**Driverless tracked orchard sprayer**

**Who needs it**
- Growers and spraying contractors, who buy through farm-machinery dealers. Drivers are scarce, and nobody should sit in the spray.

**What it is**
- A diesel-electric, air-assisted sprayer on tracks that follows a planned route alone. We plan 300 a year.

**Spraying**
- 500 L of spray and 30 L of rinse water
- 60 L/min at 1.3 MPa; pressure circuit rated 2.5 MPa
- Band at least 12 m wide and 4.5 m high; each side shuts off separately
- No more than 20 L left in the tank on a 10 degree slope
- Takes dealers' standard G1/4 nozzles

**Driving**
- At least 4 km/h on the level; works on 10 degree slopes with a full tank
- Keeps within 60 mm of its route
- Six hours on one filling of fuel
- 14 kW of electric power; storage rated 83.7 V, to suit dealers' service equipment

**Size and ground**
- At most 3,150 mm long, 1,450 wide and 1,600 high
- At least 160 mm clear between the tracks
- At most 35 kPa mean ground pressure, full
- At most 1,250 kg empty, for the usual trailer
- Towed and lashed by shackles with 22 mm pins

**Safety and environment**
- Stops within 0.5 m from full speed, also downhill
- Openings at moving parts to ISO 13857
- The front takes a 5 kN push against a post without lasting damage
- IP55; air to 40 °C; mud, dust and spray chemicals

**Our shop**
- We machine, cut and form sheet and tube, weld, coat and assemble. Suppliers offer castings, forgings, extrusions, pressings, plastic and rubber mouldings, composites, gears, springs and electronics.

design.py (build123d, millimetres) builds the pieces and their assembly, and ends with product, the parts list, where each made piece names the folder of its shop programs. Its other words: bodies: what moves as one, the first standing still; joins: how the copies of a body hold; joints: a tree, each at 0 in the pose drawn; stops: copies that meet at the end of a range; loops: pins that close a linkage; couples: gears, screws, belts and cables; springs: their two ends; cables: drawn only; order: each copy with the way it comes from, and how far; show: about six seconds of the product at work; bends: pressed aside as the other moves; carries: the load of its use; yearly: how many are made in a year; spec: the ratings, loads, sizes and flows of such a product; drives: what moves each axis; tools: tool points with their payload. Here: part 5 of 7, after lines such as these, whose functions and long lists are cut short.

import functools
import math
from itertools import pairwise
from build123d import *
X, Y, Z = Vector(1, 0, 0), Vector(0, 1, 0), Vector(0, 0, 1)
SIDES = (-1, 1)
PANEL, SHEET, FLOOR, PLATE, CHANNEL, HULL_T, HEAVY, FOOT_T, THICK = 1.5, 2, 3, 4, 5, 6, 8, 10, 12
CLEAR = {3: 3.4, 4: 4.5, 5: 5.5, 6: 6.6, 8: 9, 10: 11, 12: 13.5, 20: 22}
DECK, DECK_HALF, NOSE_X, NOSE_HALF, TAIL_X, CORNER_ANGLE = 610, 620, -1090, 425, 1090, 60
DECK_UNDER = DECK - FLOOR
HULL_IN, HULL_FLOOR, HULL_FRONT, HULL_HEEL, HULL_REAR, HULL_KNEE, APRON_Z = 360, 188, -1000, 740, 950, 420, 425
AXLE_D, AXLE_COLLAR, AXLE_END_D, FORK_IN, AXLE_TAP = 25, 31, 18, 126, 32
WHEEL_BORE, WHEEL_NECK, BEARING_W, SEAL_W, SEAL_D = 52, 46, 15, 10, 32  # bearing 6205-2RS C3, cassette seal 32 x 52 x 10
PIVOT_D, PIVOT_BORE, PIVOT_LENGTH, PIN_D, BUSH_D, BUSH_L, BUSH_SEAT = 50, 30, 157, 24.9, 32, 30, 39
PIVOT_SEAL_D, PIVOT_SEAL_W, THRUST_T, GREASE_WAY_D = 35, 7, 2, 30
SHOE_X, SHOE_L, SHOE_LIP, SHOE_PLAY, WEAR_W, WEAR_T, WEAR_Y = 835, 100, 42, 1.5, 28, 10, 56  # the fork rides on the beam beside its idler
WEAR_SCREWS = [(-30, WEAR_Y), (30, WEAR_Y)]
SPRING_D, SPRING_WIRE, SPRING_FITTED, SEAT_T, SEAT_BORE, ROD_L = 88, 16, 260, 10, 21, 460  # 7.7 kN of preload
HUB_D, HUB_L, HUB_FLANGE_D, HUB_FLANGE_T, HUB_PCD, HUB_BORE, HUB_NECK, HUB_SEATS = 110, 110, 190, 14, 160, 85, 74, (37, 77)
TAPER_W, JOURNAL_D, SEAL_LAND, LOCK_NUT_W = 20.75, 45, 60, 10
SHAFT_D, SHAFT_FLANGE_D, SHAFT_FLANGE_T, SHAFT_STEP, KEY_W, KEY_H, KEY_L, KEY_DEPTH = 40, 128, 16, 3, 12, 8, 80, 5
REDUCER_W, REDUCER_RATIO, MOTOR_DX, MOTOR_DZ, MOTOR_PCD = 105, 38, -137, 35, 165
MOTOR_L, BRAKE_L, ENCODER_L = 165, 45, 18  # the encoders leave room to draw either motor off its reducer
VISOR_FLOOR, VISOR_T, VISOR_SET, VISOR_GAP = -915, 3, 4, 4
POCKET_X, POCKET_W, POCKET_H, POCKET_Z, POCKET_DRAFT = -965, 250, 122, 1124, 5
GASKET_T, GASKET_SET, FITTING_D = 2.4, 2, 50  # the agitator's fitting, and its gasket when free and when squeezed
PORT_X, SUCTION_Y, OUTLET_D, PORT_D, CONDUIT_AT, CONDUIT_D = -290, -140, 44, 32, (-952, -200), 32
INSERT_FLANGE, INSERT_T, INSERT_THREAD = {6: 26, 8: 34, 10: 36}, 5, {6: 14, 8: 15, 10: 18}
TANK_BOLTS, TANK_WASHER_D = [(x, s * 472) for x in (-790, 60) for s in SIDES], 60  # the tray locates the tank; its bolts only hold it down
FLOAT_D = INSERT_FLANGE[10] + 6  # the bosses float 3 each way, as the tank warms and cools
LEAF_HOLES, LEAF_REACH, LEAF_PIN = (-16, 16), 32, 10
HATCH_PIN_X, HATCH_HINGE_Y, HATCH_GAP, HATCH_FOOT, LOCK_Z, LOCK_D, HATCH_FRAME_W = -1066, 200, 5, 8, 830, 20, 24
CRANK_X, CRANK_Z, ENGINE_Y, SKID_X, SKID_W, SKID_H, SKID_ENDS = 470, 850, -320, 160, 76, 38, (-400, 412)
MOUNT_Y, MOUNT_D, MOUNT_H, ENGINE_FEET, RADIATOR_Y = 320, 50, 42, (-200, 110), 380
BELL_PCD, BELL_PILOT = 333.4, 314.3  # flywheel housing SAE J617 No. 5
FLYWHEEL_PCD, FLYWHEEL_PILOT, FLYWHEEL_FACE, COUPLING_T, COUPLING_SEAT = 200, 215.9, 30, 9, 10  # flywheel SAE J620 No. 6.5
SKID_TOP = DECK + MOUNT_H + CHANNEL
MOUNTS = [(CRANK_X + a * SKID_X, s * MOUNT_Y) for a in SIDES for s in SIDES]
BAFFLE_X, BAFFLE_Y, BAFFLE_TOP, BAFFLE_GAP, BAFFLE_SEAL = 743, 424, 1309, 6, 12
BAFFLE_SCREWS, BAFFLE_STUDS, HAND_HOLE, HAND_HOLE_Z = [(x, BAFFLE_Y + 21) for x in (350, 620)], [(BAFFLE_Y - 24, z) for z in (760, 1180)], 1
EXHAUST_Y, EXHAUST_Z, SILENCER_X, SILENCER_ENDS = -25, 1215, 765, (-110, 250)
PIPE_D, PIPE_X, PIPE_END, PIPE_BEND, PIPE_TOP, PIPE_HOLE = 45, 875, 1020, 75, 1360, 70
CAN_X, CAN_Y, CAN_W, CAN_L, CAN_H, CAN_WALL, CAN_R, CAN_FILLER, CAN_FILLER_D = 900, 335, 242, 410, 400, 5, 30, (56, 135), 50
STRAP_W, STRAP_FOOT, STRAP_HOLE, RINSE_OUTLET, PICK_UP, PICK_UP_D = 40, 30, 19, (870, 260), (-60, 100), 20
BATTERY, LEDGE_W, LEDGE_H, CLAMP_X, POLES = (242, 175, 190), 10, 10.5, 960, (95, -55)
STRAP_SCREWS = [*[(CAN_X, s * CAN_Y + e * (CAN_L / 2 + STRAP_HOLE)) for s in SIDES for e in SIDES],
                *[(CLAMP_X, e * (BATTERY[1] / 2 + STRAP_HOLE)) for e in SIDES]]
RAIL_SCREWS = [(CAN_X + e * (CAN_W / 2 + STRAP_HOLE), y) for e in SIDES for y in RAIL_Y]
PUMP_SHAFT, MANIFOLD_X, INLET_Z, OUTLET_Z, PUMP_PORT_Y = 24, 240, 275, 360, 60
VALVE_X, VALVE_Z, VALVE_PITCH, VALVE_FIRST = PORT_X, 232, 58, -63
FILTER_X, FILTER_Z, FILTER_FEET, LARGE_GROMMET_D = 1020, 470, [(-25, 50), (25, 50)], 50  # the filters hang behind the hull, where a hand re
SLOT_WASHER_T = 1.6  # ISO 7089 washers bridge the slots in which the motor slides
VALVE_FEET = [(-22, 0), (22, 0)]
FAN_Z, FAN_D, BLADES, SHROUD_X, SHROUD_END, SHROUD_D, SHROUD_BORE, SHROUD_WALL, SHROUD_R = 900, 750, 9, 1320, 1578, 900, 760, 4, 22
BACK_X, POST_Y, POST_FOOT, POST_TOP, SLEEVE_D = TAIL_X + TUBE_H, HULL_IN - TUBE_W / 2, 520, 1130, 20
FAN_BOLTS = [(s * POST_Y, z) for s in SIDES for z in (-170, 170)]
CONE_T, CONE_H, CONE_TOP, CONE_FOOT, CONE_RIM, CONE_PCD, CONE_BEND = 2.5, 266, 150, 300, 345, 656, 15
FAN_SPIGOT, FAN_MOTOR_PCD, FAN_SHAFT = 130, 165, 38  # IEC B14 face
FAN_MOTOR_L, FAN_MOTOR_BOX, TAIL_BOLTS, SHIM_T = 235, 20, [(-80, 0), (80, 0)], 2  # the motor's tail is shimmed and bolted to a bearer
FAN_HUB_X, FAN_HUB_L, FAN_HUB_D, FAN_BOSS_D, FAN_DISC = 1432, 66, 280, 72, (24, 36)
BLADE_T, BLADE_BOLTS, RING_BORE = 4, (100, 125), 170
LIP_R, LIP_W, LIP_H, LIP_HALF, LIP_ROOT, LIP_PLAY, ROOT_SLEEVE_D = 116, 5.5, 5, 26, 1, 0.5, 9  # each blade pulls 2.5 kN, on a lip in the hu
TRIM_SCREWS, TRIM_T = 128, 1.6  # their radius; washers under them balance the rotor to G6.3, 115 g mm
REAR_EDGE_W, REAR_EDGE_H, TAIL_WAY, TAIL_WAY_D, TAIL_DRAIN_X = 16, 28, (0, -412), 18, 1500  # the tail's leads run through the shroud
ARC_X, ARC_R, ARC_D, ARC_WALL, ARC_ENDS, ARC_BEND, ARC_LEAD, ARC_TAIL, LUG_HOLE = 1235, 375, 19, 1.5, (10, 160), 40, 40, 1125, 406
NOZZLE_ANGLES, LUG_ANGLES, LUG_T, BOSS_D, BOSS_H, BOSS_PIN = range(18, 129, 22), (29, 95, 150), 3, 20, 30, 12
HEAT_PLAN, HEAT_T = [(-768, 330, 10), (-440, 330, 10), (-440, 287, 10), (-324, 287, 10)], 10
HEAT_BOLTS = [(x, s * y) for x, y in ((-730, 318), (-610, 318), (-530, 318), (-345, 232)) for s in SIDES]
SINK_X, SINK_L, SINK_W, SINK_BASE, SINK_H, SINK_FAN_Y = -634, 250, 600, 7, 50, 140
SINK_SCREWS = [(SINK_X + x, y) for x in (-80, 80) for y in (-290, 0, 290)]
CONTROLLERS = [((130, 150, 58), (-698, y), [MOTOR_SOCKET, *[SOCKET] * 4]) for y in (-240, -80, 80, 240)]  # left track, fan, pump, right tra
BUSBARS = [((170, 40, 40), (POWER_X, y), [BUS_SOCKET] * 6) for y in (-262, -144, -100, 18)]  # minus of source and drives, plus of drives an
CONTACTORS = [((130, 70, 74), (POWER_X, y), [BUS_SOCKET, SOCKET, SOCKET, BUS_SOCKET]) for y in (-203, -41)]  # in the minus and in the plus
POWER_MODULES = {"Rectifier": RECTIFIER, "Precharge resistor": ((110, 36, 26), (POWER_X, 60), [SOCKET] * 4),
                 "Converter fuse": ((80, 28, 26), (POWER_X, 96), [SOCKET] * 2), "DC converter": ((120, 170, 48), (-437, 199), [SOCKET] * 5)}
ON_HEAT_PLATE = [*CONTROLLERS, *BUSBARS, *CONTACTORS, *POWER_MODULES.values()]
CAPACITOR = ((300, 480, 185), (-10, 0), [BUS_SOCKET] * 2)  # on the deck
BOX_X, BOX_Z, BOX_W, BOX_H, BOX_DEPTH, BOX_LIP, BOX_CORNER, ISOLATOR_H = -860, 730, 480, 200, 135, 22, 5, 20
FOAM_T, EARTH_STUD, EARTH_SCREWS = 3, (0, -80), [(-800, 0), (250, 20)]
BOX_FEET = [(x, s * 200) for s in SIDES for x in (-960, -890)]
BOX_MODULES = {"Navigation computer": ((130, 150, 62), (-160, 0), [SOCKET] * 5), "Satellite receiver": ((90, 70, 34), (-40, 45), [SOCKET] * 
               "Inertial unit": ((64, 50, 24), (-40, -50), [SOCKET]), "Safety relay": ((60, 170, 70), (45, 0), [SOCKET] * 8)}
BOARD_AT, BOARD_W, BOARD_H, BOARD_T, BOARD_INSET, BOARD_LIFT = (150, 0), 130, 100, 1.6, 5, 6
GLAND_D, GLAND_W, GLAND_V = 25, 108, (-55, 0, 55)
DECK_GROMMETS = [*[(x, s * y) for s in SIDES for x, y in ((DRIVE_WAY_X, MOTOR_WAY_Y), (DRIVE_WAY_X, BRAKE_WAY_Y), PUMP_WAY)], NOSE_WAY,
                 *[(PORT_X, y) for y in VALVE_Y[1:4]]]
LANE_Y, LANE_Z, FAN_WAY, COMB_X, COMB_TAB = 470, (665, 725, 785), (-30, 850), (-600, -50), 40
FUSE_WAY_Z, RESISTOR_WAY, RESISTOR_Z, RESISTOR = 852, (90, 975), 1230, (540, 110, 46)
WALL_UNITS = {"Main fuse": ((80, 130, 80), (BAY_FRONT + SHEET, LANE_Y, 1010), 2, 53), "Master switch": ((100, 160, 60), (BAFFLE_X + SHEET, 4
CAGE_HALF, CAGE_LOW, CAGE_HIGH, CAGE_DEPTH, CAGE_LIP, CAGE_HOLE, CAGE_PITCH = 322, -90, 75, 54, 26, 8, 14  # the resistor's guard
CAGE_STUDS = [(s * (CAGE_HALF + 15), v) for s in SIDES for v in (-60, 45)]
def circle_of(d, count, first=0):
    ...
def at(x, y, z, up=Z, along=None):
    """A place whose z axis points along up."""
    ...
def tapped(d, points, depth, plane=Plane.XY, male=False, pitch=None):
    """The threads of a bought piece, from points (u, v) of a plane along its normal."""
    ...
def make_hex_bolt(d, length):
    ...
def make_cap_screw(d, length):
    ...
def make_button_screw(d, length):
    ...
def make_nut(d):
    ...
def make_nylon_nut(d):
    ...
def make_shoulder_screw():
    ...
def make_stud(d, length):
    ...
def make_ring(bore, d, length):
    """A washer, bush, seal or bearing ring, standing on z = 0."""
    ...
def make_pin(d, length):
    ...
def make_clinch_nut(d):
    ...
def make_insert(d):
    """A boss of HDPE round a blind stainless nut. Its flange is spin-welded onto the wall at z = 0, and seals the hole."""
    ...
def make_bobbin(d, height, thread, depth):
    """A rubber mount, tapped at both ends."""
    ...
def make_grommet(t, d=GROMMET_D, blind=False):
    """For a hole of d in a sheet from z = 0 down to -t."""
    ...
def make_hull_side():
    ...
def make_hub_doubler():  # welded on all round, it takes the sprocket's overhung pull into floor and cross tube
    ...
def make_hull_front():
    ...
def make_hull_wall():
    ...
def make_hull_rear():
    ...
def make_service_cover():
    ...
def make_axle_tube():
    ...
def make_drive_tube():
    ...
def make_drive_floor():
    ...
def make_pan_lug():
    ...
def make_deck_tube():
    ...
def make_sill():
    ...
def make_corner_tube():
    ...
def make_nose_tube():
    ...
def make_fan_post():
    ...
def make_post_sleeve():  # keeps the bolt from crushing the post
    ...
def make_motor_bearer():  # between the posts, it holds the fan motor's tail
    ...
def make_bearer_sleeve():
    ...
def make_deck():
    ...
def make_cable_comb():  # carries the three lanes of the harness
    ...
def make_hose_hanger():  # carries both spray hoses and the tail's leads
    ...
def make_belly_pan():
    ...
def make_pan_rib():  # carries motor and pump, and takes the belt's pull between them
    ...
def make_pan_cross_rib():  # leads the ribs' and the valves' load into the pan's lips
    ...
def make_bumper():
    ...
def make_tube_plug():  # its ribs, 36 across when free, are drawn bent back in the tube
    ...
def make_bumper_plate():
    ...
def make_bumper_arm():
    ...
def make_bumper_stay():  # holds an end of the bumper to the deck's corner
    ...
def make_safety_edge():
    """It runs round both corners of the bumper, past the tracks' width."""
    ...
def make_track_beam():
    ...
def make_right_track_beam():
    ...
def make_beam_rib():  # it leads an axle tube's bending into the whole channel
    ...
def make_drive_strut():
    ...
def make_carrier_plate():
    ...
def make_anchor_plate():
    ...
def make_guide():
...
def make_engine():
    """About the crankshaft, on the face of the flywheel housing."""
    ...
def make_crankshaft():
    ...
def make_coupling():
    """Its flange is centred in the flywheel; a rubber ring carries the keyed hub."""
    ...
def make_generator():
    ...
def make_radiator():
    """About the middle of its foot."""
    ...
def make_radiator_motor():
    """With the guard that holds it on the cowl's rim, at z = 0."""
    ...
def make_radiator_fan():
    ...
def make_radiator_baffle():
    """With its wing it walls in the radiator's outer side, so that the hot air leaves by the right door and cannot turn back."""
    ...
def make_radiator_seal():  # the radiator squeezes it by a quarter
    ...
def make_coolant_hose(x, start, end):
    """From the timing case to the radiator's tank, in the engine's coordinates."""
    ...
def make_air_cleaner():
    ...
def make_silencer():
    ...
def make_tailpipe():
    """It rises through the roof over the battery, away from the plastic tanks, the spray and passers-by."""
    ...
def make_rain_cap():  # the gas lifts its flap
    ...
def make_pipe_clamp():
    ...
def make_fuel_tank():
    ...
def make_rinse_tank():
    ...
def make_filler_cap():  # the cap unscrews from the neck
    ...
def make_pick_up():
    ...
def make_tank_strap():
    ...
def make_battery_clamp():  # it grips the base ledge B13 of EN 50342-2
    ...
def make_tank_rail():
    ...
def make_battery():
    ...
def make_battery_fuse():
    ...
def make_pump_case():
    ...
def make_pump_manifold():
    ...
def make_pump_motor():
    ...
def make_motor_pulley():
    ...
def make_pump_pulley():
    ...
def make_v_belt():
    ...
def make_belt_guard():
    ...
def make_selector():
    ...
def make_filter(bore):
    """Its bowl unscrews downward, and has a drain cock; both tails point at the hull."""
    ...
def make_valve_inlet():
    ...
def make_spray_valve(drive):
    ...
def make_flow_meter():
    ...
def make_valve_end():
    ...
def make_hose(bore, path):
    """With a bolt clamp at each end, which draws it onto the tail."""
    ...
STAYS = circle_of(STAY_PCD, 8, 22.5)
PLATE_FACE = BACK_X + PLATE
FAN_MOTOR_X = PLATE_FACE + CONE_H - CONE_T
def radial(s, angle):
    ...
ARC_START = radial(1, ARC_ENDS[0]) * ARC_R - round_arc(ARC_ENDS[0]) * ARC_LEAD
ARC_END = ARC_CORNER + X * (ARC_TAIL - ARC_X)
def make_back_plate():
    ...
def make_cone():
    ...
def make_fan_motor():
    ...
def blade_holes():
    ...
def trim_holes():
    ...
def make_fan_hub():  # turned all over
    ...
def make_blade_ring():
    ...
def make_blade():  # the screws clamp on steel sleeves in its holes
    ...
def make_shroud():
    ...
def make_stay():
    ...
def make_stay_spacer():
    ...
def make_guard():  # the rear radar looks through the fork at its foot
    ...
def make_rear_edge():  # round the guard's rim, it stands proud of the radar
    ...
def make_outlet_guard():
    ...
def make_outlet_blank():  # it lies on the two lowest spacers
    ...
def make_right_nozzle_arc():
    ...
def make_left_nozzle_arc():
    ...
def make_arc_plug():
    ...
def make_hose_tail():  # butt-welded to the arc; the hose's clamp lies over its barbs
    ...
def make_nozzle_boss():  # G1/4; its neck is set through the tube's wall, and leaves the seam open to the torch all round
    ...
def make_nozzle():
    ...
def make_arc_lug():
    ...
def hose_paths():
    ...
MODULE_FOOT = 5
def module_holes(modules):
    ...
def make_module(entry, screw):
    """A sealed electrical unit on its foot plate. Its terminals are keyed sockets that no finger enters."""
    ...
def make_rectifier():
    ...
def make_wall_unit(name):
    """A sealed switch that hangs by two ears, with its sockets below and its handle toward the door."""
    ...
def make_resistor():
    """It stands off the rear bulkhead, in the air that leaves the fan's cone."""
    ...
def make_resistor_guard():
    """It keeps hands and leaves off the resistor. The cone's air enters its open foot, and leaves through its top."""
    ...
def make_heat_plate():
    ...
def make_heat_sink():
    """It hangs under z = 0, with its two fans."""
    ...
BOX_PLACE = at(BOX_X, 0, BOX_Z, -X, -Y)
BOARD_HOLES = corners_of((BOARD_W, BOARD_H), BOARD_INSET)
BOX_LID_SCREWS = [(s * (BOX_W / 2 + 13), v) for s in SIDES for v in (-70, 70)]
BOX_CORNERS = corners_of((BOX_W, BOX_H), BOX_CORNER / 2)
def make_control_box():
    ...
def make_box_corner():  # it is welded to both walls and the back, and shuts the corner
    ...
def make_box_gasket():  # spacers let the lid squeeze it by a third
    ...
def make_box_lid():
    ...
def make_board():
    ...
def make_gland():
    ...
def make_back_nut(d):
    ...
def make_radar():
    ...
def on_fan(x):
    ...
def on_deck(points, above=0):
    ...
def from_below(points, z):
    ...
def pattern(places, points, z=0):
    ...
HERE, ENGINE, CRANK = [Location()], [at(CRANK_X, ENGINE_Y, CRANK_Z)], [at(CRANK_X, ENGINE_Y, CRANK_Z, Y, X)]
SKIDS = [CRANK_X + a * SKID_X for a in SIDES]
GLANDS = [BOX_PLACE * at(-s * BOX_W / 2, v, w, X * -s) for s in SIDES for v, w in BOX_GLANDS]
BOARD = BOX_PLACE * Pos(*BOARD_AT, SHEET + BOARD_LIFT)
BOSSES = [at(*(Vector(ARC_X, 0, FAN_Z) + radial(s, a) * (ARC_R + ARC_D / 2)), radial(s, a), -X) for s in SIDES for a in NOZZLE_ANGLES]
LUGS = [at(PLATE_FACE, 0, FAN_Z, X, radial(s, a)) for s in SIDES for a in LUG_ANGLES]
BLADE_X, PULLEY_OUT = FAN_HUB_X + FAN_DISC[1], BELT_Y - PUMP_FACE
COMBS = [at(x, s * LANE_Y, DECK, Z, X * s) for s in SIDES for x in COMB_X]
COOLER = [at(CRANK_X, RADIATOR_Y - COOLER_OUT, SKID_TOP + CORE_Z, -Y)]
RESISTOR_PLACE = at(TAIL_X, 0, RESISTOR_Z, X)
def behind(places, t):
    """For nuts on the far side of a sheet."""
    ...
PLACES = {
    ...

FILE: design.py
    "Baffle plug": [at(CRANK_X, BAFFLE_Y + SHEET, HAND_HOLE_Z, Y)],

    "Engine skid": [at(x, 0, SKID_TOP) for x in SKIDS],
    "Engine mount": on_deck(MOUNTS),
    "Skid bolt": on_deck(MOUNTS, MOUNT_H + CHANNEL),
    "Mount bolt": from_below(MOUNTS, DECK_UNDER),
    "Engine bolt": from_below([(x, y) for x in SKIDS for y in (*ENGINE_FEET, RADIATOR_Y)], SKID_TOP - CHANNEL),
    "Engine": ENGINE,
    "Crankshaft": CRANK,
    "Coupling": CRANK,
    "Coupling screw": [place * OUTWARD for place in pattern(CRANK, circle_of(FLYWHEEL_PCD, 6), FLYWHEEL_FACE - COUPLING_T)],
    "Radiator": [at(CRANK_X, RADIATOR_Y, SKID_TOP)],
    "Radiator motor": COOLER,
    "Radiator fan": COOLER,
    "Top hose": ENGINE,
    "Bottom hose": ENGINE,
    "Air cleaner": ENGINE,
    "Silencer": ENGINE,
    "Generator": CRANK,
    "Generator rotor": CRANK,
    "Generator screw": [place * OUTWARD for place in pattern(CRANK, circle_of(BELL_PCD, 8, 22.5), -12)],
    "Tailpipe": [at(PIPE_X, EXHAUST_Y, EXHAUST_Z)],
    "Pipe clamp": [at(PIPE_X, EXHAUST_Y, EXHAUST_Z, X)],
    "Rain cap": [at(PIPE_END, EXHAUST_Y, PIPE_TOP)],
    "Fuel tank": [at(CAN_X, -CAN_Y, DECK)],
    "Rinse tank": [at(CAN_X, CAN_Y, DECK)],
    "Filler cap": [at(CAN_X + CAN_FILLER[0], s * (CAN_Y + CAN_FILLER[1]), DECK + CAN_H) for s in SIDES],
    "Fuel pick-up": [at(CAN_X + PICK_UP[0], PICK_UP[1] - CAN_Y, DECK + CAN_H)],
    "Rinse outlet": from_below([RINSE_OUTLET], DECK),
    "Tank strap": [at(CAN_X, s * CAN_Y, DECK) for s in SIDES],
    "Tank rail": [at(CAN_X, 0, DECK, Z, X * e) for e in SIDES],
    "Rail screw": on_deck(RAIL_SCREWS, SHEET),
    "Battery": [at(CAN_X, 0, DECK)],
    "Battery fuse": [at(CAN_X - POLES[0], POLES[1], DECK + BATTERY[2])],
    "Battery clamp": [at(CLAMP_X, s * BATTERY[1] / 2, DECK, Z, X * -s) for s in SIDES],
    "Strap screw": on_deck(STRAP_SCREWS, SHEET),

    "Back plate": [on_fan(BACK_X)],
    "Fan bolt": [at(TAIL_X - SHEET, y, FAN_Z + z, -X) for y, z in FAN_BOLTS],
    "Fan nut": pattern([on_fan(PLATE_FACE)], FAN_BOLTS),
    "Cone": [on_fan(PLATE_FACE)],
    "Cone screw": pattern([on_fan(PLATE_FACE + CONE_T)], circle_of(CONE_PCD, 6, 30)),
    "Cone nut": behind(pattern([on_fan(BACK_X)], circle_of(CONE_PCD, 6, 30)), 0),
    "Fan motor": [on_fan(FAN_MOTOR_X)],
    "Fan rotor": [on_fan(FAN_MOTOR_X)],
    "Motor shim": behind(pattern([on_fan(FAN_MOTOR_X - FAN_MOTOR_L)], TAIL_BOLTS), 0),
    "Bearer bolt": behind(pattern([on_fan(TAIL_X)], TAIL_BOLTS), SHEET),
    "Fan motor bolt": pattern([on_fan(PLATE_FACE + CONE_H)], circle_of(FAN_MOTOR_PCD, 4, 45)),
    "Fan hub": [on_fan(FAN_HUB_X)],
    "Trim washer": behind(pattern([on_fan(FAN_HUB_X + FAN_DISC[0])], trim_holes()), 0),
    "Trim screw": behind(pattern([on_fan(FAN_HUB_X + FAN_DISC[0])], trim_holes()), TRIM_T),
    "Blade sleeve": pattern([on_fan(BLADE_X)], blade_holes()),
    "Blade": [on_fan(BLADE_X) * Rot(0, 0, 360 * k / BLADES) for k in range(BLADES)],
    "Blade ring": [on_fan(BLADE_X + BLADE_T)],
    "Blade screw": pattern([on_fan(BLADE_X + BLADE_T + PLATE)], blade_holes()),
    "Shroud": [on_fan(SHROUD_X)],
    "Stay": pattern([on_fan(PLATE_FACE)], STAYS),
    "Stay spacer": pattern([on_fan(PLATE_FACE)], STAYS),
    "Stay screw": [place * OUTWARD for place in pattern([on_fan(BACK_X)], STAYS)],
    "Outlet guard": [on_fan(SHROUD_X - FLOOR)],
    "Outlet blank": [on_fan(PLATE_FACE + 1)],
    "Guard": [on_fan(SHROUD_END)],
    "Guard screw": pattern([on_fan(SHROUD_END + FLOOR)], STAYS),
    "Rear safety edge": [on_fan(SHROUD_END + FLOOR)],
    "Guard grommet": pattern([on_fan(SHROUD_X), on_fan(SHROUD_END + FLOOR)], [TAIL_WAY]),
    "Plate grommet": pattern([on_fan(PLATE_FACE)], [TAIL_WAY]),
    "Left nozzle arc": [at(ARC_X, 0, FAN_Z)],
    "Right nozzle arc": [at(ARC_X, 0, FAN_Z)],
    "Arc plug": [at(ARC_X, s * ARC_START.Y, FAN_Z + ARC_START.Z, -radial(s, ARC_ENDS[0] + 90)) for s in SIDES],
    "Hose tail": [at(ARC_TAIL, s * ARC_END.Y, FAN_Z + ARC_END.Z, -X) for s in SIDES],
    "Nozzle boss": BOSSES,
    "Nozzle": pattern(BOSSES, [(0, 0)], BOSS_H),
    "Arc lug": LUGS,
    "Lug screw": pattern(LUGS, [(LUG_HOLE, 0)], LUG_T),
    "Lug nut": behind(pattern(LUGS, [(LUG_HOLE, 0)]), PLATE),

    "Heat plate": [at(0, 0, DECK)],
    "Heat plate screw": from_below(HEAT_BOLTS, DECK_UNDER),
    "Heat sink": [at(0, 0, DECK)],
    "Sink screw": from_below(SINK_SCREWS, DECK - SINK_BASE),
    "Motor controller": on_deck([place for _, place, _ in CONTROLLERS], HEAT_T),
    "Busbar": on_deck([place for _, place, _ in BUSBARS], HEAT_T),
    "Contactor": on_deck([place for _, place, _ in CONTACTORS], HEAT_T),
    **{name: on_deck([place], HEAT_T) for name, (_, place, _) in POWER_MODULES.items()},
    "Power screw": on_deck(module_holes(ON_HEAT_PLATE), HEAT_T + MODULE_FOOT),
    "Capacitor pack": on_deck([CAPACITOR[1]]),
    "Capacitor screw": on_deck(module_holes([CAPACITOR]), MODULE_FOOT),
    "Braking resistor": [RESISTOR_PLACE],
    "Resistor guard": [at(TAIL_X + CAGE_DEPTH, 0, RESISTOR_Z, -X, -Y)],
    "Guard stud": pattern([RESISTOR_PLACE], CAGE_STUDS, -SHEET),
    "Guard stud nut": pattern([RESISTOR_PLACE], CAGE_STUDS, PANEL),
    **{name: [at(*place, X)] for name, (_, place, _, _) in WALL_UNITS.items()},
    "Deck grommet": on_deck(DECK_GROMMETS),
    "Comb grommet": [comb * at(0, 0, z - DECK, X) for comb in COMBS for z in LANE_Z],
    "Earth screw": on_deck(EARTH_SCREWS),
    "Control box": [BOX_PLACE],
    "Box corner": pattern([BOX_PLACE], BOX_CORNERS),
    "Isolator": on_deck(BOX_FEET),
    "Bonded seal": on_deck(BOX_FEET, ISOLATOR_H + SHEET),
    "Isolator screw": on_deck(BOX_FEET, ISOLATOR_H + SHEET + 1),
    "Isolator bolt": from_below(BOX_FEET, DECK_UNDER),
    **{name: pattern([BOX_PLACE], [place], SHEET) for name, (_, place, _) in BOX_MODULES.items()},
    "Box stud": pattern([BOX_PLACE], module_holes(BOX_MODULES.values())),
    "Box nut": pattern([BOX_PLACE], module_holes(BOX_MODULES.values()), SHEET + MODULE_FOOT),
    "Output board": [BOARD],
    "Board stud": pattern([BOARD], BOARD_HOLES, -BOARD_LIFT - SHEET),
    "Board spacer": pattern([BOARD], BOARD_HOLES, -BOARD_LIFT),
    "Board nut": pattern([BOARD], BOARD_HOLES, BOARD_T),
    "Earth stud": behind(pattern([BOX_PLACE], [EARTH_STUD], SHEET), 0),
    "Earth nut": behind(pattern([BOX_PLACE], [EARTH_STUD]), 0),
    "Gland": GLANDS,
    "Gland nut": behind(GLANDS, SHEET),
    "Box gasket": [BOX_PLACE * Pos(0, 0, BOX_DEPTH + SHEET - FOAM_T)],
    "Lip nut": behind(pattern([BOX_PLACE], BOX_LID_SCREWS, BOX_DEPTH), SHEET),
    "Lid spacer": pattern([BOX_PLACE], BOX_LID_SCREWS, BOX_DEPTH),
    "Box lid": [BOX_PLACE * Pos(0, 0, BOX_DEPTH + 2 * SHEET) * OUTWARD],
    "Box lid screw": pattern([BOX_PLACE], BOX_LID_SCREWS, BOX_DEPTH + 2 * SHEET),
}
FAN_TIP = FAN_HUB_X + FAN_HUB_L - 2 - FAN_MOTOR_X


def copies(name, piece):
    return [place * piece for place in PLACES[name]]


if __name__ == "__main__":
    assembly = Compound(children=[
        # Hull, deck and bumper
        *copies("Hull side", make_hull_side()),  # Hull side
        *copies("Hub doubler", make_hub_doubler()),  # Hub doubler
        *copies("Hull front", make_hull_front()),  # Hull front
        *copies("Hull wall", make_hull_wall()),  # Hull wall
        *copies("Hull rear", make_hull_rear()),  # Hull rear
        *copies("Radar nut", make_clinch_nut(5)),  # Radar nut
        *copies("Wall nut", make_clinch_nut(6)),  # Wall nut
        *copies("Rear nut", make_clinch_nut(6)),  # Rear nut
        *copies("Service cover", make_service_cover()),  # Service cover
        *copies("Cover screw", make_hex_bolt(6, 10)),  # Cover screw
        *copies("Axle tube", make_axle_tube()),  # Axle tube
        *copies("Drive tube", make_drive_tube()),  # Drive tube
        *copies("Drive floor", make_drive_floor()),  # Drive floor
        *copies("Pan lug", make_pan_lug()),  # Pan lug
        *copies("Deck tube", make_deck_tube()),  # Deck tube
        *copies("Sill", make_sill()),  # Sill
        *copies("Corner tube", make_corner_tube()),  # Corner tube
        *copies("Nose tube", make_nose_tube()),  # Nose tube
        *copies("Fan post", make_fan_post()),  # Fan post
        *copies("Deck", make_deck()),  # Deck
        *copies("Deck nut", make_clinch_nut(6)),  # Deck nut
        *copies("Cable comb", make_cable_comb()),  # Cable comb
        *copies("Post sleeve", make_post_sleeve()),  # Post sleeve
        *copies("Motor bearer", make_motor_bearer()),  # Motor bearer
        *copies("Bearer sleeve", make_bearer_sleeve()),  # Bearer sleeve
        *copies("Hose hanger", make_hose_hanger()),  # Hose hanger
        *copies("Hanger grommet", make_grommet(FLOOR)),  # Hanger grommet
        *copies("Hull plug", make_grommet(HULL_T, blind=True)),  # Hull plug
        *copies("Left track beam", make_track_beam()),  # Left track beam
        *copies("Right track beam", make_right_track_beam()),  # Right track beam
        *copies("Beam rib", make_beam_rib()),  # Beam rib
        *copies("Drive strut", make_drive_strut()),  # Drive strut
        *copies("Carrier plate", make_carrier_plate()),  # Carrier plate
        *copies("Anchor plate", make_anchor_plate()),  # Anchor plate
        *copies("Guide", make_guide()),  # Guide
        *copies("Guide foot", make_guide_foot()),  # Guide foot
        *copies("Bumper", make_bumper()),  # Bumper
        *copies("Tube plug", make_tube_plug()),  # Tube plug
        *copies("Bumper plate", make_bumper_plate()),  # Bumper plate
        *copies("Bumper arm", make_bumper_arm()),  # Bumper arm
        *copies("Safety edge", make_safety_edge()),  # Safety edge
        *copies("Bumper bolt", make_hex_bolt(12, 30)),  # Bumper bolt
        *copies("Bumper nut", make_nylon_nut(12)),  # Bumper nut
        *copies("Bumper stay", make_bumper_stay()),  # Bumper stay
        *copies("Stay bolt", make_hex_bolt(8, 55)),  # Stay bolt
        *copies("Stay nut", make_nylon_nut(8)),  # Stay nut

        # Running gear
        *copies("Track", make_track()),  # Track
        *copies("Roller", make_roller()),  # Roller
        *copies("Idler", make_idler()),  # Idler
        *copies("Long axle", make_long_axle()),  # Long axle
        *copies("Short axle", make_short_axle()),  # Short axle
        *copies("Wheel bearing inner ring", make_ring(AXLE_D, 33.6, BEARING_W)),  # Wheel bearing inner ring
        *copies("Wheel bearing outer ring", make_ring(34.2, WHEEL_BORE, BEARING_W)),  # Wheel bearing outer ring
        *copies("Wheel seal", make_ring(SEAL_D, WHEEL_BORE, SEAL_W)),  # Wheel seal
        *copies("Long sleeve", make_long_sleeve()),  # Long sleeve
        *copies("Short sleeve", make_short_sleeve()),  # Short sleeve
        *copies("Axle bolt", make_hex_bolt(12, 30)),  # Axle bolt
        *copies("Rocker", make_rocker()),  # Rocker
        *copies("Pivot tube", make_pivot_tube()),  # Pivot tube
        *copies("Pivot bush", make_ring(AXLE_D, BUSH_D, BUSH_L)),  # Pivot bush

        *copies("Pivot seal", make_ring(PIN_D, PIVOT_SEAL_D, PIVOT_SEAL_W)),  # Pivot seal
        *copies("Thrust washer", make_ring(AXLE_D + 0.5, PIVOT_D - 2, THRUST_T)),  # Thrust washer
        *copies("Grease nipple", make_grease_nipple()),  # Grease nipple
        *copies("Pivot pin", make_pivot_pin()),  # Pivot pin
        *copies("Pivot bolt", make_hex_bolt(12, 30)),  # Pivot bolt
        *copies("Slide", make_slide()),  # Slide
        *copies("Slide end", make_slide_end()),  # Slide end
        *copies("Fork base", make_fork_base()),  # Fork base
        *copies("Fork arm", make_fork_arm()),  # Fork arm
        *copies("Fork shoe", make_fork_shoe()),  # Fork shoe
        *copies("Wear plate", make_wear_plate()),  # Wear plate
        *copies("Wear plate screw", make_cap_screw(6, 14)),  # Wear plate screw
        *copies("Recoil spring", make_recoil_spring()),  # Recoil spring
        *copies("Spring seat", make_spring_seat()),  # Spring seat
        *copies("Tension rod", make_pin(20, ROD_L)),  # Tension rod
        *copies("Stop nut", make_nylon_nut(20)),  # Stop nut
        *copies("Preload nut", make_nylon_nut(20)),  # Preload nut
        *copies("Tension nut", make_nut(20)),  # Tension nut
        *copies("Counter nut", make_nut(20)),  # Counter nut

        # Final drives
        *copies("Sprocket", make_sprocket()),  # Sprocket
        *copies("Sprocket bolt", make_hex_bolt(12, 35)),  # Sprocket bolt
        *copies("Sprocket shaft", make_sprocket_shaft()),  # Sprocket shaft
        *copies("Drive key", make_key()),  # Drive key
        *copies("Hub housing", make_hub_housing()),  # Hub housing
        *copies("Hub bolt", make_hex_bolt(12, 50)),  # Hub bolt
        *copies("Hub bearing cup", make_bearing_cup()),  # Hub bearing cup
        *copies("Hub bearing cone", make_bearing_cone()),  # Hub bearing cone
        *copies("Hub seal", make_ring(SEAL_LAND, HUB_BORE, 8)),  # Hub seal
        *copies("Hub nut", make_lock_nut()),  # Hub nut
        *copies("Reducer", make_reducer()),  # Reducer
        *copies("Reducer output", make_reducer_shaft(SHAFT_D + 0.04, 60, 174, KEY_W)),  # Reducer output
        *copies("Reducer input", make_reducer_shaft(24, 45, 105, 8)),  # Reducer input
        *copies("Travel motor", make_travel_motor()),  # Travel motor
        *copies("Travel rotor", make_rotor(80, MOTOR_L, 24, 45, MOTOR_L + BRAKE_L + 10, 8)),  # Travel rotor
        *copies("Travel brake", make_brake()),  # Travel brake
        *copies("Brake disc", make_brake_disc()),  # Brake disc
        *copies("Encoder", make_encoder()),  # Encoder
        *copies("Travel motor screw", make_cap_screw(10, 30)),  # Travel motor screw

        # Pump, valves and hoses
        *copies("Belly pan", make_belly_pan()),  # Belly pan
        *copies("Pan rib", make_pan_rib()),  # Pan rib
        *copies("Pan cross rib", make_pan_cross_rib()),  # Pan cross rib
        *copies("Pan bolt", make_hex_bolt(8, 16)),  # Pan bolt
        *copies("Pan nut", make_clinch_nut(6)),  # Pan nut
        *copies("Slot washer", make_ring(8.4, 16, SLOT_WASHER_T)),  # Slot washer
        *copies("Pump foot bolt", make_hex_bolt(8, 16)),  # Pump foot bolt
        *copies("Pump case", make_pump_case()),  # Pump case
        *copies("Pump manifold", make_pump_manifold()),  # Pump manifold
        *copies("Pump crank", make_rotor(70, 185, PUMP_SHAFT, 43, 177, 8, 5)),  # Pump crank
        *copies("Pump motor", make_pump_motor()),  # Pump motor
        *copies("Pump rotor", make_rotor(100, 230, PUMP_SHAFT, 43, 228, 8, 5)),  # Pump rotor
        *copies("Motor pulley", make_motor_pulley()),  # Motor pulley
        *copies("Pump pulley", make_pump_pulley()),  # Pump pulley
        *copies("Shaft washer", make_ring(9, 48, PLATE)),  # Shaft washer
        *copies("Shaft bolt", make_hex_bolt(8, 20)),  # Shaft bolt
        *copies("V-belt", make_v_belt()),  # V-belt
        *copies("Belt guard", make_belt_guard()),  # Belt guard
        *copies("Belt guard nut", make_clinch_nut(6)),  # Belt guard nut
        *copies("Belt guard screw", make_hex_bolt(6, 10)),  # Belt guard screw
        *copies("Selector valve", make_selector()),  # Selector valve
        *copies("Suction filter", make_filter(32)),  # Suction filter
        *copies("Pressure filter", make_filter(19)),  # Pressure filter
        *copies("Filter screw", make_hex_bolt(6, 16)),  # Filter screw
        *copies("Hose grommet", make_grommet(FLOOR)),  # Hose grommet
        *copies("Large grommet", make_grommet(FLOOR, LARGE_GROMMET_D)),  # Large grommet
        *copies("Valve inlet", make_valve_inlet()),  # Valve inlet
        *copies("Agitator valve", make_spray_valve(52)),  # Agitator valve
        *copies("Relief valve", make_spray_valve(56)),  # Relief valve
        *copies("Spray valve", make_spray_valve(52)),  # Spray valve
        *copies("Flow meter", make_flow_meter()),  # Flow meter
        *copies("Valve end", make_valve_end()),  # Valve end
        *copies("Tank hose", make_hose(*hose_paths()["Tank hose"])),  # Tank hose
        *copies("Filter hose", make_hose(*hose_paths()["Filter hose"])),  # Filter hose
        *copies("Suction hose", make_hose(*hose_paths()["Suction hose"])),  # Suction hose
        *copies("Pressure hose", make_hose(*hose_paths()["Pressure hose"])),  # Pressure hose
        *copies("Valve hose", make_hose(*hose_paths()["Valve hose"])),  # Valve hose
        *copies("Rinse feed hose", make_hose(*hose_paths()["Rinse feed hose"])),  # Rinse feed hose
        *copies("Agitator hose", make_hose(*hose_paths()["Agitator hose"])),  # Agitator hose
        *copies("Return hose", make_hose(*hose_paths()["Return hose"])),  # Return hose
        *copies("Rinse head hose", make_hose(*hose_paths()["Rinse head hose"])),  # Rinse head hose
        *copies("Left spray hose", make_hose(*hose_paths()["Left spray hose"])),  # Left spray hose
        *copies("Right spray hose", make_hose(*hose_paths()["Right spray hose"])),  # Right spray hose

        # Tank and skirt
        *copies("Tank", make_tank()),  # Tank
        *copies("Small insert", make_insert(6)),  # Small insert
        *copies("Insert", make_insert(8)),  # Insert
        *copies("Large insert", make_insert(10)),  # Large insert
        *copies("Tank outlet", make_weld_fitting(OUTLET_D, 32)),  # Tank outlet
        *copies("Tank return", make_weld_fitting(PORT_D, 19)),  # Tank return
        *copies("Agitator", make_agitator()),  # Agitator
        *copies("Agitator gasket", make_ring(PORT_D, FITTING_D - 2, GASKET_T)),  # Agitator gasket
        *copies("Agitator nut", make_agitator_nut()),  # Agitator nut
        *copies("Agitator head", make_agitator_head()),  # Agitator head
        *copies("Rinse head", make_jet(440)),  # Rinse head
        *copies("Level sensor", make_level_sensor()),  # Level sensor
        *copies("Cable tube", make_cable_tube()),  # Cable tube
        *copies("Roof duct", make_roof_duct()),  # Roof duct
        *copies("Beacon duct", make_beacon_duct()),  # Beacon duct
        *copies("Strainer", make_strainer()),  # Strainer
        *copies("Lid ring", make_lid_ring()),  # Lid ring
        *copies("Lid", make_lid()),  # Lid
        *copies("Lid screw", make_button_screw(6, 16)),  # Lid screw
        *copies("Beacon", make_beacon()),  # Beacon
        *copies("Antenna", make_antenna()),  # Antenna
        *copies("Antenna nut", make_nylon_nut(8)),  # Antenna nut
        *copies("Visor", make_visor()),  # Visor
        *copies("Visor spacer", make_ring(CLEAR[6], 16, VISOR_FLOOR - INSERT_T - POCKET_X)),  # Visor spacer
        *copies("Visor screw", make_cap_screw(6, 65)),  # Visor screw
        *copies("Lidar", make_lidar()),  # Lidar
        *copies("Camera", make_camera()),  # Camera
        *copies("Camera screw", make_cap_screw(6, 100)),  # Camera screw
        *copies("Headlamp", make_headlamp()),  # Headlamp
        *copies("Skirt", make_skirt()),  # Skirt
        *copies("Skirt strip", make_skirt_strip()),  # Skirt strip
        *copies("Skirt bolt", make_hex_bolt(8, 16)),  # Skirt bolt
        *copies("Cradle foot", make_cradle_foot()),  # Cradle foot
        *copies("Cradle post", make_cradle_post()),  # Cradle post
        *copies("End rib", make_end_rib()),  # End rib
        *copies("Middle rib", make_middle_rib()),  # Middle rib
        *copies("Sump rib", make_sump_rib()),  # Sump rib
        *copies("Nose arm", make_nose_arm()),  # Nose arm
        *copies("Rim bar", make_rim_bar()),  # Rim bar
        *copies("Tank rim", make_tank_rim()),  # Tank rim
        *copies("Tank tray", make_tank_tray()),  # Tank tray
        *copies("Tank pad", make_ring(FLOAT_D, TANK_WASHER_D, INSERT_T - SHEET)),  # Tank pad
        *copies("Tank washer", make_ring(10.5, TANK_WASHER_D, FLOOR)),  # Tank washer
        *copies("Tank bolt", make_hex_bolt(10, 20)),  # Tank bolt
        *copies("Cradle bolt", make_hex_bolt(10, 16)),  # Cradle bolt

        # Nose
        *copies("Hatch", make_hatch()),  # Hatch
        *copies("Hatch frame", make_hatch_frame()),  # Hatch frame
        *copies("Hinge block", make_hinge_block()),  # Hinge block
        *copies("Fixed leaf", make_hinge_leaf(False)),  # Fixed leaf
        *copies("Moving leaf", make_hinge_leaf(True)),  # Moving leaf
        *copies("Hatch screw", make_button_screw(5, 8)),  # Hatch screw
        *copies("Hatch hinge screw", make_button_screw(5, 20)),  # Hatch hinge screw
        *copies("Lock barrel", make_lock_barrel()),  # Lock barrel
        *copies("Lock plug", make_lock_plug()),  # Lock plug
        *copies("Lock cam", make_lock_cam()),  # Lock cam
        *copies("Cam screw", make_button_screw(4, 8)),  # Cam screw
        *copies("Lock nut", make_back_nut(LOCK_D)),  # Lock nut
        *copies("Lamp bezel", make_lamp_bezel()),  # Lamp bezel
        *copies("Work lamp", make_work_lamp()),  # Work lamp
        *copies("Lamp screw", make_button_screw(6, 10)),  # Lamp screw
        *copies("Bezel nut", make_clinch_nut(6)),  # Bezel nut
        *copies("Bezel screw", make_hex_bolt(6, 10)),  # Bezel screw
        *copies("Radar", make_radar()),  # Radar
        *copies("Radar screw", make_cap_screw(5, 10)),  # Radar screw

        # Engine bay
        *copies("Front bulkhead", make_front_bulkhead()),  # Front bulkhead
        *copies("Rear bulkhead", make_rear_bulkhead()),  # Rear bulkhead
        *copies("Bulkhead screw", make_hex_bolt(6, 10)),  # Bulkhead screw
        *copies("Clinch nut", make_clinch_nut(6)),  # Clinch nut
        *copies("Panel screw", make_button_screw(6, 10)),  # Panel screw
        *copies("Roof screw", make_button_screw(6, 10)),  # Roof screw
        *copies("Bay roof", make_bay_roof()),  # Bay roof
        *copies("Side panel", make_side_panel()),  # Side panel
        *copies("Door", make_door()),  # Door
        *copies("Door ear", make_door_ear()),  # Door ear
        *copies("Gas spring", make_gas_spring()),  # Gas spring
        *copies("Gas rod", make_gas_rod()),  # Gas rod
        *copies("Ear screw", make_shoulder_screw()),  # Ear screw
        *copies("Ear nut", make_nylon_nut(6)),  # Ear nut
        *copies("Gas post", make_gas_post()),  # Gas post
        *copies("Post screw", make_shoulder_screw()),  # Post screw
        *copies("Post bolt", make_hex_bolt(6, 12)),  # Post bolt
        *copies("Grip pocket", make_grip_pocket()),  # Grip pocket
        *copies("Roof hinge screw", make_button_screw(5, 8)),  # Roof hinge screw
        *copies("Door hinge screw", make_button_screw(5, 8)),  # Door hinge screw
        *copies("Latch", make_latch()),  # Latch
        *copies("Latch hook", make_latch_hook()),  # Latch hook
        *copies("Latch screw", make_button_screw(5, 8)),  # Latch screw
        *copies("Keeper", make_keeper()),  # Keeper
        *copies("Keeper screw", make_button_screw(5, 8)),  # Keeper screw
        *copies("Rain hood", make_rain_hood()),  # Rain hood
        *copies("Switch panel", make_switch_panel()),  # Switch panel
        *copies("Switch panel screw", make_button_screw(5, 10)),  # Switch panel screw
        *copies("Stop box", make_stop_box()),  # Stop box
        *copies("Stop button", make_stop_button()),  # Stop button
        *copies("Stop box screw", make_button_screw(5, 10)),  # Stop box screw
        *copies("Radio aerial", make_radio_aerial()),  # Radio aerial
        *copies("Wall grommet", make_grommet(SHEET)),  # Wall grommet
        *copies("Wall stud", make_stud(6, 16)),  # Wall stud
        *copies("Wall stud nut", make_nylon_nut(6)),  # Wall stud nut
        *copies("Radiator baffle", make_radiator_baffle()),  # Radiator baffle
        *copies("Radiator seal", make_radiator_seal()),  # Radiator seal
        *copies("Baffle grommet", make_grommet(SHEET)),  # Baffle grommet
        *copies("Baffle plug", make_grommet(SHEET, HAND_HOLE, blind=True)),  # Baffle plug

        # Generator set, side tanks and battery
        *copies("Engine skid", make_engine_skid()),  # Engine skid
        *copies("Engine mount", make_bobbin(MOUNT_D, MOUNT_H, 10, 14)),  # Engine mount
        *copies("Skid bolt", make_hex_bolt(10, 16)),  # Skid bolt
        *copies("Mount bolt", make_hex_bolt(10, 16)),  # Mount bolt
        *copies("Engine bolt", make_hex_bolt(10, 20)),  # Engine bolt
        *copies("Engine", make_engine()),  # Engine
        *copies("Crankshaft", make_crankshaft()),  # Crankshaft
        *copies("Coupling", make_coupling()),  # Coupling
        *copies("Coupling screw", make_cap_screw(8, 20)),  # Coupling screw
        *copies("Radiator", make_radiator()),  # Radiator
        *copies("Radiator motor", make_radiator_motor()),  # Radiator motor
        *copies("Radiator fan", make_radiator_fan()),  # Radiator fan
        *copies("Top hose", make_coolant_hose(-85, 130, 322)),  # Top hose
        *copies("Bottom hose", make_coolant_hose(95, -40, -165)),  # Bottom hose
        *copies("Air cleaner", make_air_cleaner()),  # Air cleaner
        *copies("Silencer", make_silencer()),  # Silencer
        *copies("Generator", make_generator()),  # Generator
        *copies("Generator rotor", make_rotor(190, 190, 40, 48, 188, 12, COUPLING_SEAT)),  # Generator rotor
        *copies("Generator screw", make_cap_screw(10, 30)),  # Generator screw
        *copies("Tailpipe", make_tailpipe()),  # Tailpipe
        *copies("Pipe clamp", make_pipe_clamp()),  # Pipe clamp
        *copies("Rain cap", make_rain_cap()),  # Rain cap
        *copies("Fuel tank", make_fuel_tank()),  # Fuel tank
        *copies("Rinse tank", make_rinse_tank()),  # Rinse tank
        *copies("Filler cap", make_filler_cap()),  # Filler cap
        *copies("Fuel pick-up", make_pick_up()),  # Fuel pick-up
        *copies("Rinse outlet", make_weld_fitting(PORT_D, 19, CAN_WALL)),  # Rinse outlet
        *copies("Tank strap", make_tank_strap()),  # Tank strap
        *copies("Battery", make_battery()),  # Battery
        *copies("Battery fuse", make_battery_fuse()),  # Battery fuse
        *copies("Battery clamp", make_battery_clamp()),  # Battery clamp
        *copies("Strap screw", make_hex_bolt(6, 10)),  # Strap screw
        *copies("Tank rail", make_tank_rail()),  # Tank rail
        *copies("Rail screw", make_hex_bolt(6, 10)),  # Rail screw

        # Fan and nozzles
        *copies("Back plate", make_back_plate()),  # Back plate
        *copies("Fan bolt", make_hex_bolt(10, 80)),  # Fan bolt
        *copies("Fan nut", make_nylon_nut(10)),  # Fan nut
        *copies("Cone", make_cone()),  # Cone
        *copies("Cone screw", make_hex_bolt(8, 20)),  # Cone screw
        *copies("Cone nut", make_nylon_nut(8)),  # Cone nut
        *copies("Fan motor", make_fan_motor()),  # Fan motor
        *copies("Fan rotor", make_rotor(130, FAN_MOTOR_L, FAN_SHAFT, FAN_TIP, FAN_MOTOR_L - 5, 10, FAN_HUB_X - FAN_MOTOR_X)),  # Fan rotor
        *copies("Fan motor bolt", make_hex_bolt(10, 16)),  # Fan motor bolt
        *copies("Motor shim", make_ring(CLEAR[10], SLEEVE_D, SHIM_T)),  # Motor shim
        *copies("Bearer bolt", make_hex_bolt(10, 110)),  # Bearer bolt
        *copies("Fan hub", make_fan_hub()),  # Fan hub
        *copies("Blade", make_blade()),  # Blade
        *copies("Blade sleeve", make_ring(6.4, ROOT_SLEEVE_D, BLADE_T)),  # Blade sleeve
        *copies("Blade ring", make_blade_ring()),  # Blade ring
        *copies("Blade screw", make_cap_screw(6, 20)),  # Blade screw
        *copies("Trim washer", make_ring(6.4, 12, TRIM_T)),  # Trim washer
        *copies("Trim screw", make_cap_screw(6, 12)),  # Trim screw
        *copies("Shroud", make_shroud()),  # Shroud
        *copies("Stay", make_stay()),  # Stay
        *copies("Stay spacer", make_stay_spacer()),  # Stay spacer
        *copies("Stay screw", make_hex_bolt(8, 20)),  # Stay screw
        *copies("Outlet guard", make_outlet_guard()),  # Outlet guard
        *copies("Outlet blank", make_outlet_blank()),  # Outlet blank
        *copies("Guard", make_guard()),  # Guard
        *copies("Guard screw", make_button_screw(8, 16)),  # Guard screw
        *copies("Rear safety edge", make_rear_edge()),  # Rear safety edge
        *copies("Guard grommet", make_grommet(FLOOR, TAIL_WAY_D)),  # Guard grommet
        *copies("Plate grommet", make_grommet(PLATE, TAIL_WAY_D)),  # Plate grommet
        *copies("Left nozzle arc", make_left_nozzle_arc()),  # Left nozzle arc
        *copies("Right nozzle arc", make_right_nozzle_arc()),  # Right nozzle arc
        *copies("Arc plug", make_arc_plug()),  # Arc plug
        *copies("Hose tail", make_hose_tail()),  # Hose tail
        *copies("Nozzle boss", make_nozzle_boss()),  # Nozzle boss
        *copies("Nozzle", make_nozzle()),  # Nozzle
        *copies("Arc lug", make_arc_lug()),  # Arc lug
        *copies("Lug screw", make_hex_bolt(6, 12)),  # Lug screw
        *copies("Lug nut", make_clinch_nut(6)),  # Lug nut

        # Electrics
        *copies("Heat plate", make_heat_plate()),  # Heat plate
        *copies("Heat plate screw", make_cap_screw(6, 12)),  # Heat plate screw
        *copies("Heat sink", make_heat_sink()),  # Heat sink
        *copies("Sink screw", make_cap_screw(6, 16)),  # Sink screw
        *copies("Motor controller", make_module(CONTROLLERS[0], 5)),  # Motor controller
        *copies("DC converter", make_module(POWER_MODULES["DC converter"], 5)),  # DC converter
        *copies("Precharge resistor", make_module(POWER_MODULES["Precharge resistor"], 5)),  # Precharge resistor
        *copies("Contactor", make_module(CONTACTORS[0], 5)),  # Contactor
        *copies("Busbar", make_module(BUSBARS[0], 5)),  # Busbar
        *copies("Main fuse", make_wall_unit("Main fuse")),  # Main fuse
        *copies("Master switch", make_wall_unit("Master switch")),  # Master switch
        *copies("Converter fuse", make_module(POWER_MODULES["Converter fuse"], 5)),  # Converter fuse
        *copies("Rectifier", make_rectifier()),  # Rectifier
        *copies("Power screw", make_cap_screw(5, 14)),  # Power screw
        *copies("Capacitor pack", make_module(CAPACITOR, 6)),  # Capacitor pack
        *copies("Braking resistor", make_resistor()),  # Braking resistor
        *copies("Resistor guard", make_resistor_guard()),  # Resistor guard
        *copies("Guard stud", make_stud(6, 16)),  # Guard stud
        *copies("Guard stud nut", make_nylon_nut(6)),  # Guard stud nut
        *copies("Capacitor screw", make_cap_screw(6, 12)),  # Capacitor screw
        *copies("Deck grommet", make_grommet(FLOOR)),  # Deck grommet
        *copies("Comb grommet", make_grommet(FLOOR)),  # Comb grommet
        *copies("Earth screw", make_hex_bolt(6, 10)),  # Earth screw
        *copies("Control box", make_control_box()),  # Control box
        *copies("Box corner", make_box_corner()),  # Box corner
        *copies("Isolator", make_bobbin(25, ISOLATOR_H, 6, 8)),  # Isolator
        *copies("Bonded seal", make_ring(6.4, 12, 1)),  # Bonded seal
        *copies("Isolator screw", make_hex_bolt(6, 10)),  # Isolator screw
        *copies("Isolator bolt", make_hex_bolt(6, 10)),  # Isolator bolt
        *copies("Navigation computer", make_module(BOX_MODULES["Navigation computer"], 4)),  # Navigation computer
        *copies("Satellite receiver", make_module(BOX_MODULES["Satellite receiver"], 4)),  # Satellite receiver
        *copies("Inertial unit", make_module(BOX_MODULES["Inertial unit"], 4)),  # Inertial unit
        *copies("Safety relay", make_module(BOX_MODULES["Safety relay"], 4)),  # Safety relay
        *copies("Box stud", make_stud(4, 14)),  # Box stud
        *copies("Box nut", make_nylon_nut(4)),  # Box nut
        *copies("Output board", make_board()),  # Output board
        *copies("Board stud", make_stud(3, 16)),  # Board stud
        *copies("Board spacer", make_ring(3.2, 6, BOARD_LIFT)),  # Board spacer
        *copies("Board nut", make_nylon_nut(3)),  # Board nut
        *copies("Earth stud", make_stud(6, 12)),  # Earth stud
        *copies("Earth nut", make_nylon_nut(6)),  # Earth nut
        *copies("Gland", make_gland()),  # Gland
        *copies("Gland nut", make_back_nut(GLAND_D)),  # Gland nut
        *copies("Box gasket", make_box_gasket()),  # Box gasket
        *copies("Lip nut", make_clinch_nut(4)),  # Lip nut
        *copies("Lid spacer", make_ring(CLEAR[4], 9, SHEET)),  # Lid spacer
        *copies("Box lid", make_box_lid()),  # Box lid
        *copies("Box lid screw", make_cap_screw(4, 8)),  # Box lid screw
    ])


# ---------------------------------------------------------------- The product

S235, S355, DC01, C45, IRON, STAINLESS = "mild steel S235", "structural steel S355", "steel DC01", "steel C45", "ductile iron", "stainless steel 304"
BLACK, GREY, WHITE, PLASTIC, RUBBER, ZINC = "#24252b paint", "#8797ae paint", "#eef0f5 plastic", "black plastic", "black rubber", "zinc steel"
REDUCER = "three-stage helical reducer 38:1, 1000 Nm, hollow shaft 40"
TRAVEL_MOTOR = "permanent-magnet motor 72 V 3.5 kW 3000 rpm with 20 Nm spring brake, hand release with two-contact switch, and encoder"
PUMP, PUMP_MOTOR = "three-plunger pump 72 L/min 2.5 MPa at 900 rpm with safety valve", "permanent-magnet motor 72 V 4 kW 2700 rpm"
FAN_MOTOR, GENERATOR = "permanent-magnet motor 72 V 7.5 kW 2400 rpm, B14 face and tapped tail", "permanent-magnet generator 3 x 80 V 14 kW 3000 rpm, SAE 5"
POWER_PACK = "diesel power pack 33 kW 3000 rpm with radiator, thermostatic fan motor 12 V 250 W, air cleaner and shielded silencer"
CONTROL_UNIT = "modular spray control unit 4 MPa 12 V: inlet, agitator and relief valve, flow and pressure meter, three shut-off valves; CAN"
TANK_LID, HINGE, CAM_LOCK = "hinged tank lid 450 mm with breather, catch, ring and gasket", "adjustable torque hinge 52 mm, to 4 Nm", "quarter-turn cam lock"
DRAW_LATCH, STOP_SWITCH = "rubber draw latch", "emergency stop switch in a box, two contacts, IP66"
SUCTION_HOSE, SPRAY_HOSE = "suction hose 32 mm with two bolt clamps", "spray hose 19 mm, 4 MPa, with two bolt clamps"
GAS_SPRING = "gas spring 6/15, stroke 100, 120 N, with eyes"
CENTRE = [(0, 0)]
STUD = tapped(8, CENTRE, -12, male=True)
LEAF_THREADS = tapped(5, [(x, LEAF_REACH) for x in LEAF_HOLES], 7, Plane.XY.offset(-LEAF_PIN))
VALVE_THREADS = tapped(8, VALVE_FEET, 16, Plane.XY.offset(HULL_FLOOR - VALVE_Z))
REDUCER_THREADS = [thread for z in (-REDUCER_W / 2, REDUCER_W / 2 - 20)
                   for thread in tapped(12, circle_of(HUB_PCD, 6), 20, Plane.XY.offset(z))
                   + tapped(10, circle_of(MOTOR_PCD, 4, 45), 20, Plane((MOTOR_DX, MOTOR_DZ, z)))]


def shaft_end(z):
    return tapped(8, CENTRE, -22, Plane.XY.offset(z))


def made(name, material, finish, **more):
    return {name: {"folder": name.lower().replace(" ", "_"), "material": material, "finish": finish, **more}}


def bought(what, finish, grams, **more):
    return {"bought": what, "finish": finish, "grams": grams, **more}


def weld_boss(d, grams):
    return bought(f"spin-weld boss of HDPE with a blind stainless insert M{d}", WHITE, grams, material="HDPE",
                  threads=tapped(d, CENTRE, -INSERT_THREAD[d], Plane.XY.offset(INSERT_T)))


SHOULDER_SCREW = bought("shoulder screw ISO 7379 8 x 16, M6", "stainless steel", 14, threads=tapped(6, CENTRE, -11, male=True))

# Screws that have no nylon nut go in with medium thread locker
PIECES = {
    # Hull, deck and bumper
    **made("Hull side", S355, BLACK),
    **made("Hub doubler", S355, BLACK),
    **made("Hull front", S235, BLACK),
    **made("Hull wall", S235, BLACK),
    **made("Hull rear", S235, BLACK),
    "Radar nut": {"bought": "CLINCH M5"},
    "Wall nut": {"bought": "CLINCH M6"},
    "Rear nut": {"bought": "CLINCH M6"},
    **made("Service cover", S235, BLACK),
    "Cover screw": {"bought": "ISO4017 M6x10"},
    **made("Axle tube", S355, BLACK),
    **made("Drive tube", S355, BLACK),
    **made("Drive floor", S355, BLACK),
    **made("Pan lug", S235, BLACK),
    **made("Deck tube", S235, BLACK),
    **made("Sill", S235, BLACK),
    **made("Corner tube", S235, BLACK),
    **made("Nose tube", S235, BLACK),
    **made("Fan post", S235, BLACK),
    **made("Deck", S235, BLACK),
    "Deck nut": {"bought": "CLINCH M6"},
    **made("Cable comb", S235, BLACK),
    **made("Post sleeve", S235, BLACK),
    **made("Motor bearer", S235, BLACK),
    **made("Bearer sleeve", S235, BLACK),
    **made("Hose hanger", S235, BLACK),
    "Hanger grommet": bought("grommet 36 x 3", RUBBER, 7, material="rubber EPDM"),
    "Hull plug": bought("blind grommet 36 x 6", RUBBER, 9, material="rubber EPDM"),
    **made("Left track beam", S355, BLACK),
    **made("Right track beam", S355, BLACK),
    **made("Beam rib", S355, BLACK),
    **made("Drive strut", S355, BLACK),
    **made("Carrier plate", S355, BLACK),
    **made("Anchor plate", S355, BLACK),
    **made("Guide", S235, BLACK),
    **made("Guide foot", S235, BLACK),
    **made("Bumper", S235, BLACK),
    "Tube plug": bought("ribbed tube plug 38, for walls of 1 to 3", PLASTIC, 8, material="LDPE"),
    **made("Bumper plate", S235, BLACK),
    **made("Bumper arm", S355, BLACK),
    "Safety edge": bought("self-adhesive safety edge 1450 mm, 8k2, for bends from R75", RUBBER, 830, material="rubber EPDM"),
    "Bumper bolt": {"bought": "ISO4017 M12x30"},
    "Bumper nut": {"bought": "ISO7040 M12"},
    **made("Bumper stay", S235, BLACK),
    "Stay bolt": {"bought": "ISO4017 M8x55"},
    "Stay nut": {"bought": "ISO7040 M8"},
    # Running gear
    "Track": bought("rubber track 230 x 72 x 60 with steel links and cords", RUBBER, 78000, material="rubber NR"),
    **made("Roller", IRON, BLACK),
    **made("Idler", IRON, BLACK),
    **made("Long axle", C45, ZINC),
    **made("Short axle", C45, ZINC),
    "Wheel bearing inner ring": {"bought": "BEARING 6205"},
    "Wheel bearing outer ring": {"bought": "BEARING 6205"},
    "Wheel seal": bought("cassette mud seal 32 x 52 x 10, NBR: labyrinth and three lips on a hardened ring of its own", RUBBER, 45, material="rubber NBR"),
    **made("Long sleeve", C45, ZINC),
    **made("Short sleeve", C45, ZINC),
    "Axle bolt": {"bought": "ISO4017 M12x30"},
    **made("Rocker", S355, BLACK),
    **made("Pivot tube", S355, BLACK),
    "Pivot bush": bought("bronze bush 25 x 32 x 30 with grease grooves", "bronze", 80, material="phosphor bronze"),
    "Pivot seal": bought("wiper seal 25 x 35 x 7, NBR; it lets spent grease out", RUBBER, 6, material="rubber NBR"),
    "Thrust washer": bought("bronze thrust washer 25 x 48 x 2", "bronze", 23, material="phosphor bronze"),
    "Grease nipple": bought("grease nipple DIN 71412 A, M6", ZINC, 3, threads=tapped(6, CENTRE, -6, male=True)),
    **made("Pivot pin", "hardened shaft steel", "steel"),
    "Pivot bolt": {"bought": "ISO4017 M12x30"},
    **made("Slide", S235, BLACK),
    **made("Slide end", S355, BLACK),
    **made("Fork base", S355, BLACK),
    **made("Fork arm", S355, BLACK),
    **made("Fork shoe", S355, BLACK),
    "Wear plate": bought("bronze wear plate with graphite plugs 28 x 100 x 10, two M6", "bronze", 220, material="phosphor bronze",
                         threads=tapped(6, WEAR_SCREWS, -WEAR_T)),
    "Wear plate screw": {"bought": "ISO4762 M6x14"},
    "Recoil spring": bought("recoil spring 16 x 88 x 300, 193 N/mm, hot coiled and preset, ends ground", BLACK, 3900, material="spring steel"),
    **made("Spring seat", C45, ZINC),
    "Tension rod": {"bought": "ROD M20x460"},
    "Stop nut": {"bought": "ISO7040 M20"},
    "Preload nut": {"bought": "ISO7040 M20"},
    "Tension nut": {"bought": "ISO4032 M20"},
    "Counter nut": {"bought": "ISO4032 M20"},
    # Final drives
    **made("Sprocket", IRON, BLACK),
    "Sprocket bolt": {"bought": "ISO4017 M12x35"},
    **made("Sprocket shaft", "alloy steel 42CrMo4", "blackened steel"),
    "Drive key": bought("parallel key DIN 6885 A 12 x 8 x 80", "steel", 58, material=C45),
    **made("Hub housing", IRON, BLACK),
    "Hub bolt": {"bought": "ISO4017 M12x50"},
    "Hub bearing cup": bought("tapered roller bearing 30209", "steel", 160),
    "Hub bearing cone": bought("tapered roller bearing 30209", "steel", 320),
    "Hub seal": bought("double-lip shaft seal 60 x 85 x 8, NBR", RUBBER, 45, material="rubber NBR"),
    "Hub nut": bought("self-locking shaft nut KM9, M45 x 1.5", "steel", 115, threads=tapped(JOURNAL_D, CENTRE, LOCK_NUT_W, pitch=1.5)),
    "Reducer": bought(REDUCER, "#8d929c paint", 21000, threads=REDUCER_THREADS),
    "Reducer output": bought(REDUCER, "steel", 6500),
    "Reducer input": bought(REDUCER, "steel", 2500),
    "Travel motor": bought(TRAVEL_MOTOR, "aluminium", 10500),
    "Travel rotor": bought(TRAVEL_MOTOR, "steel", 4500),
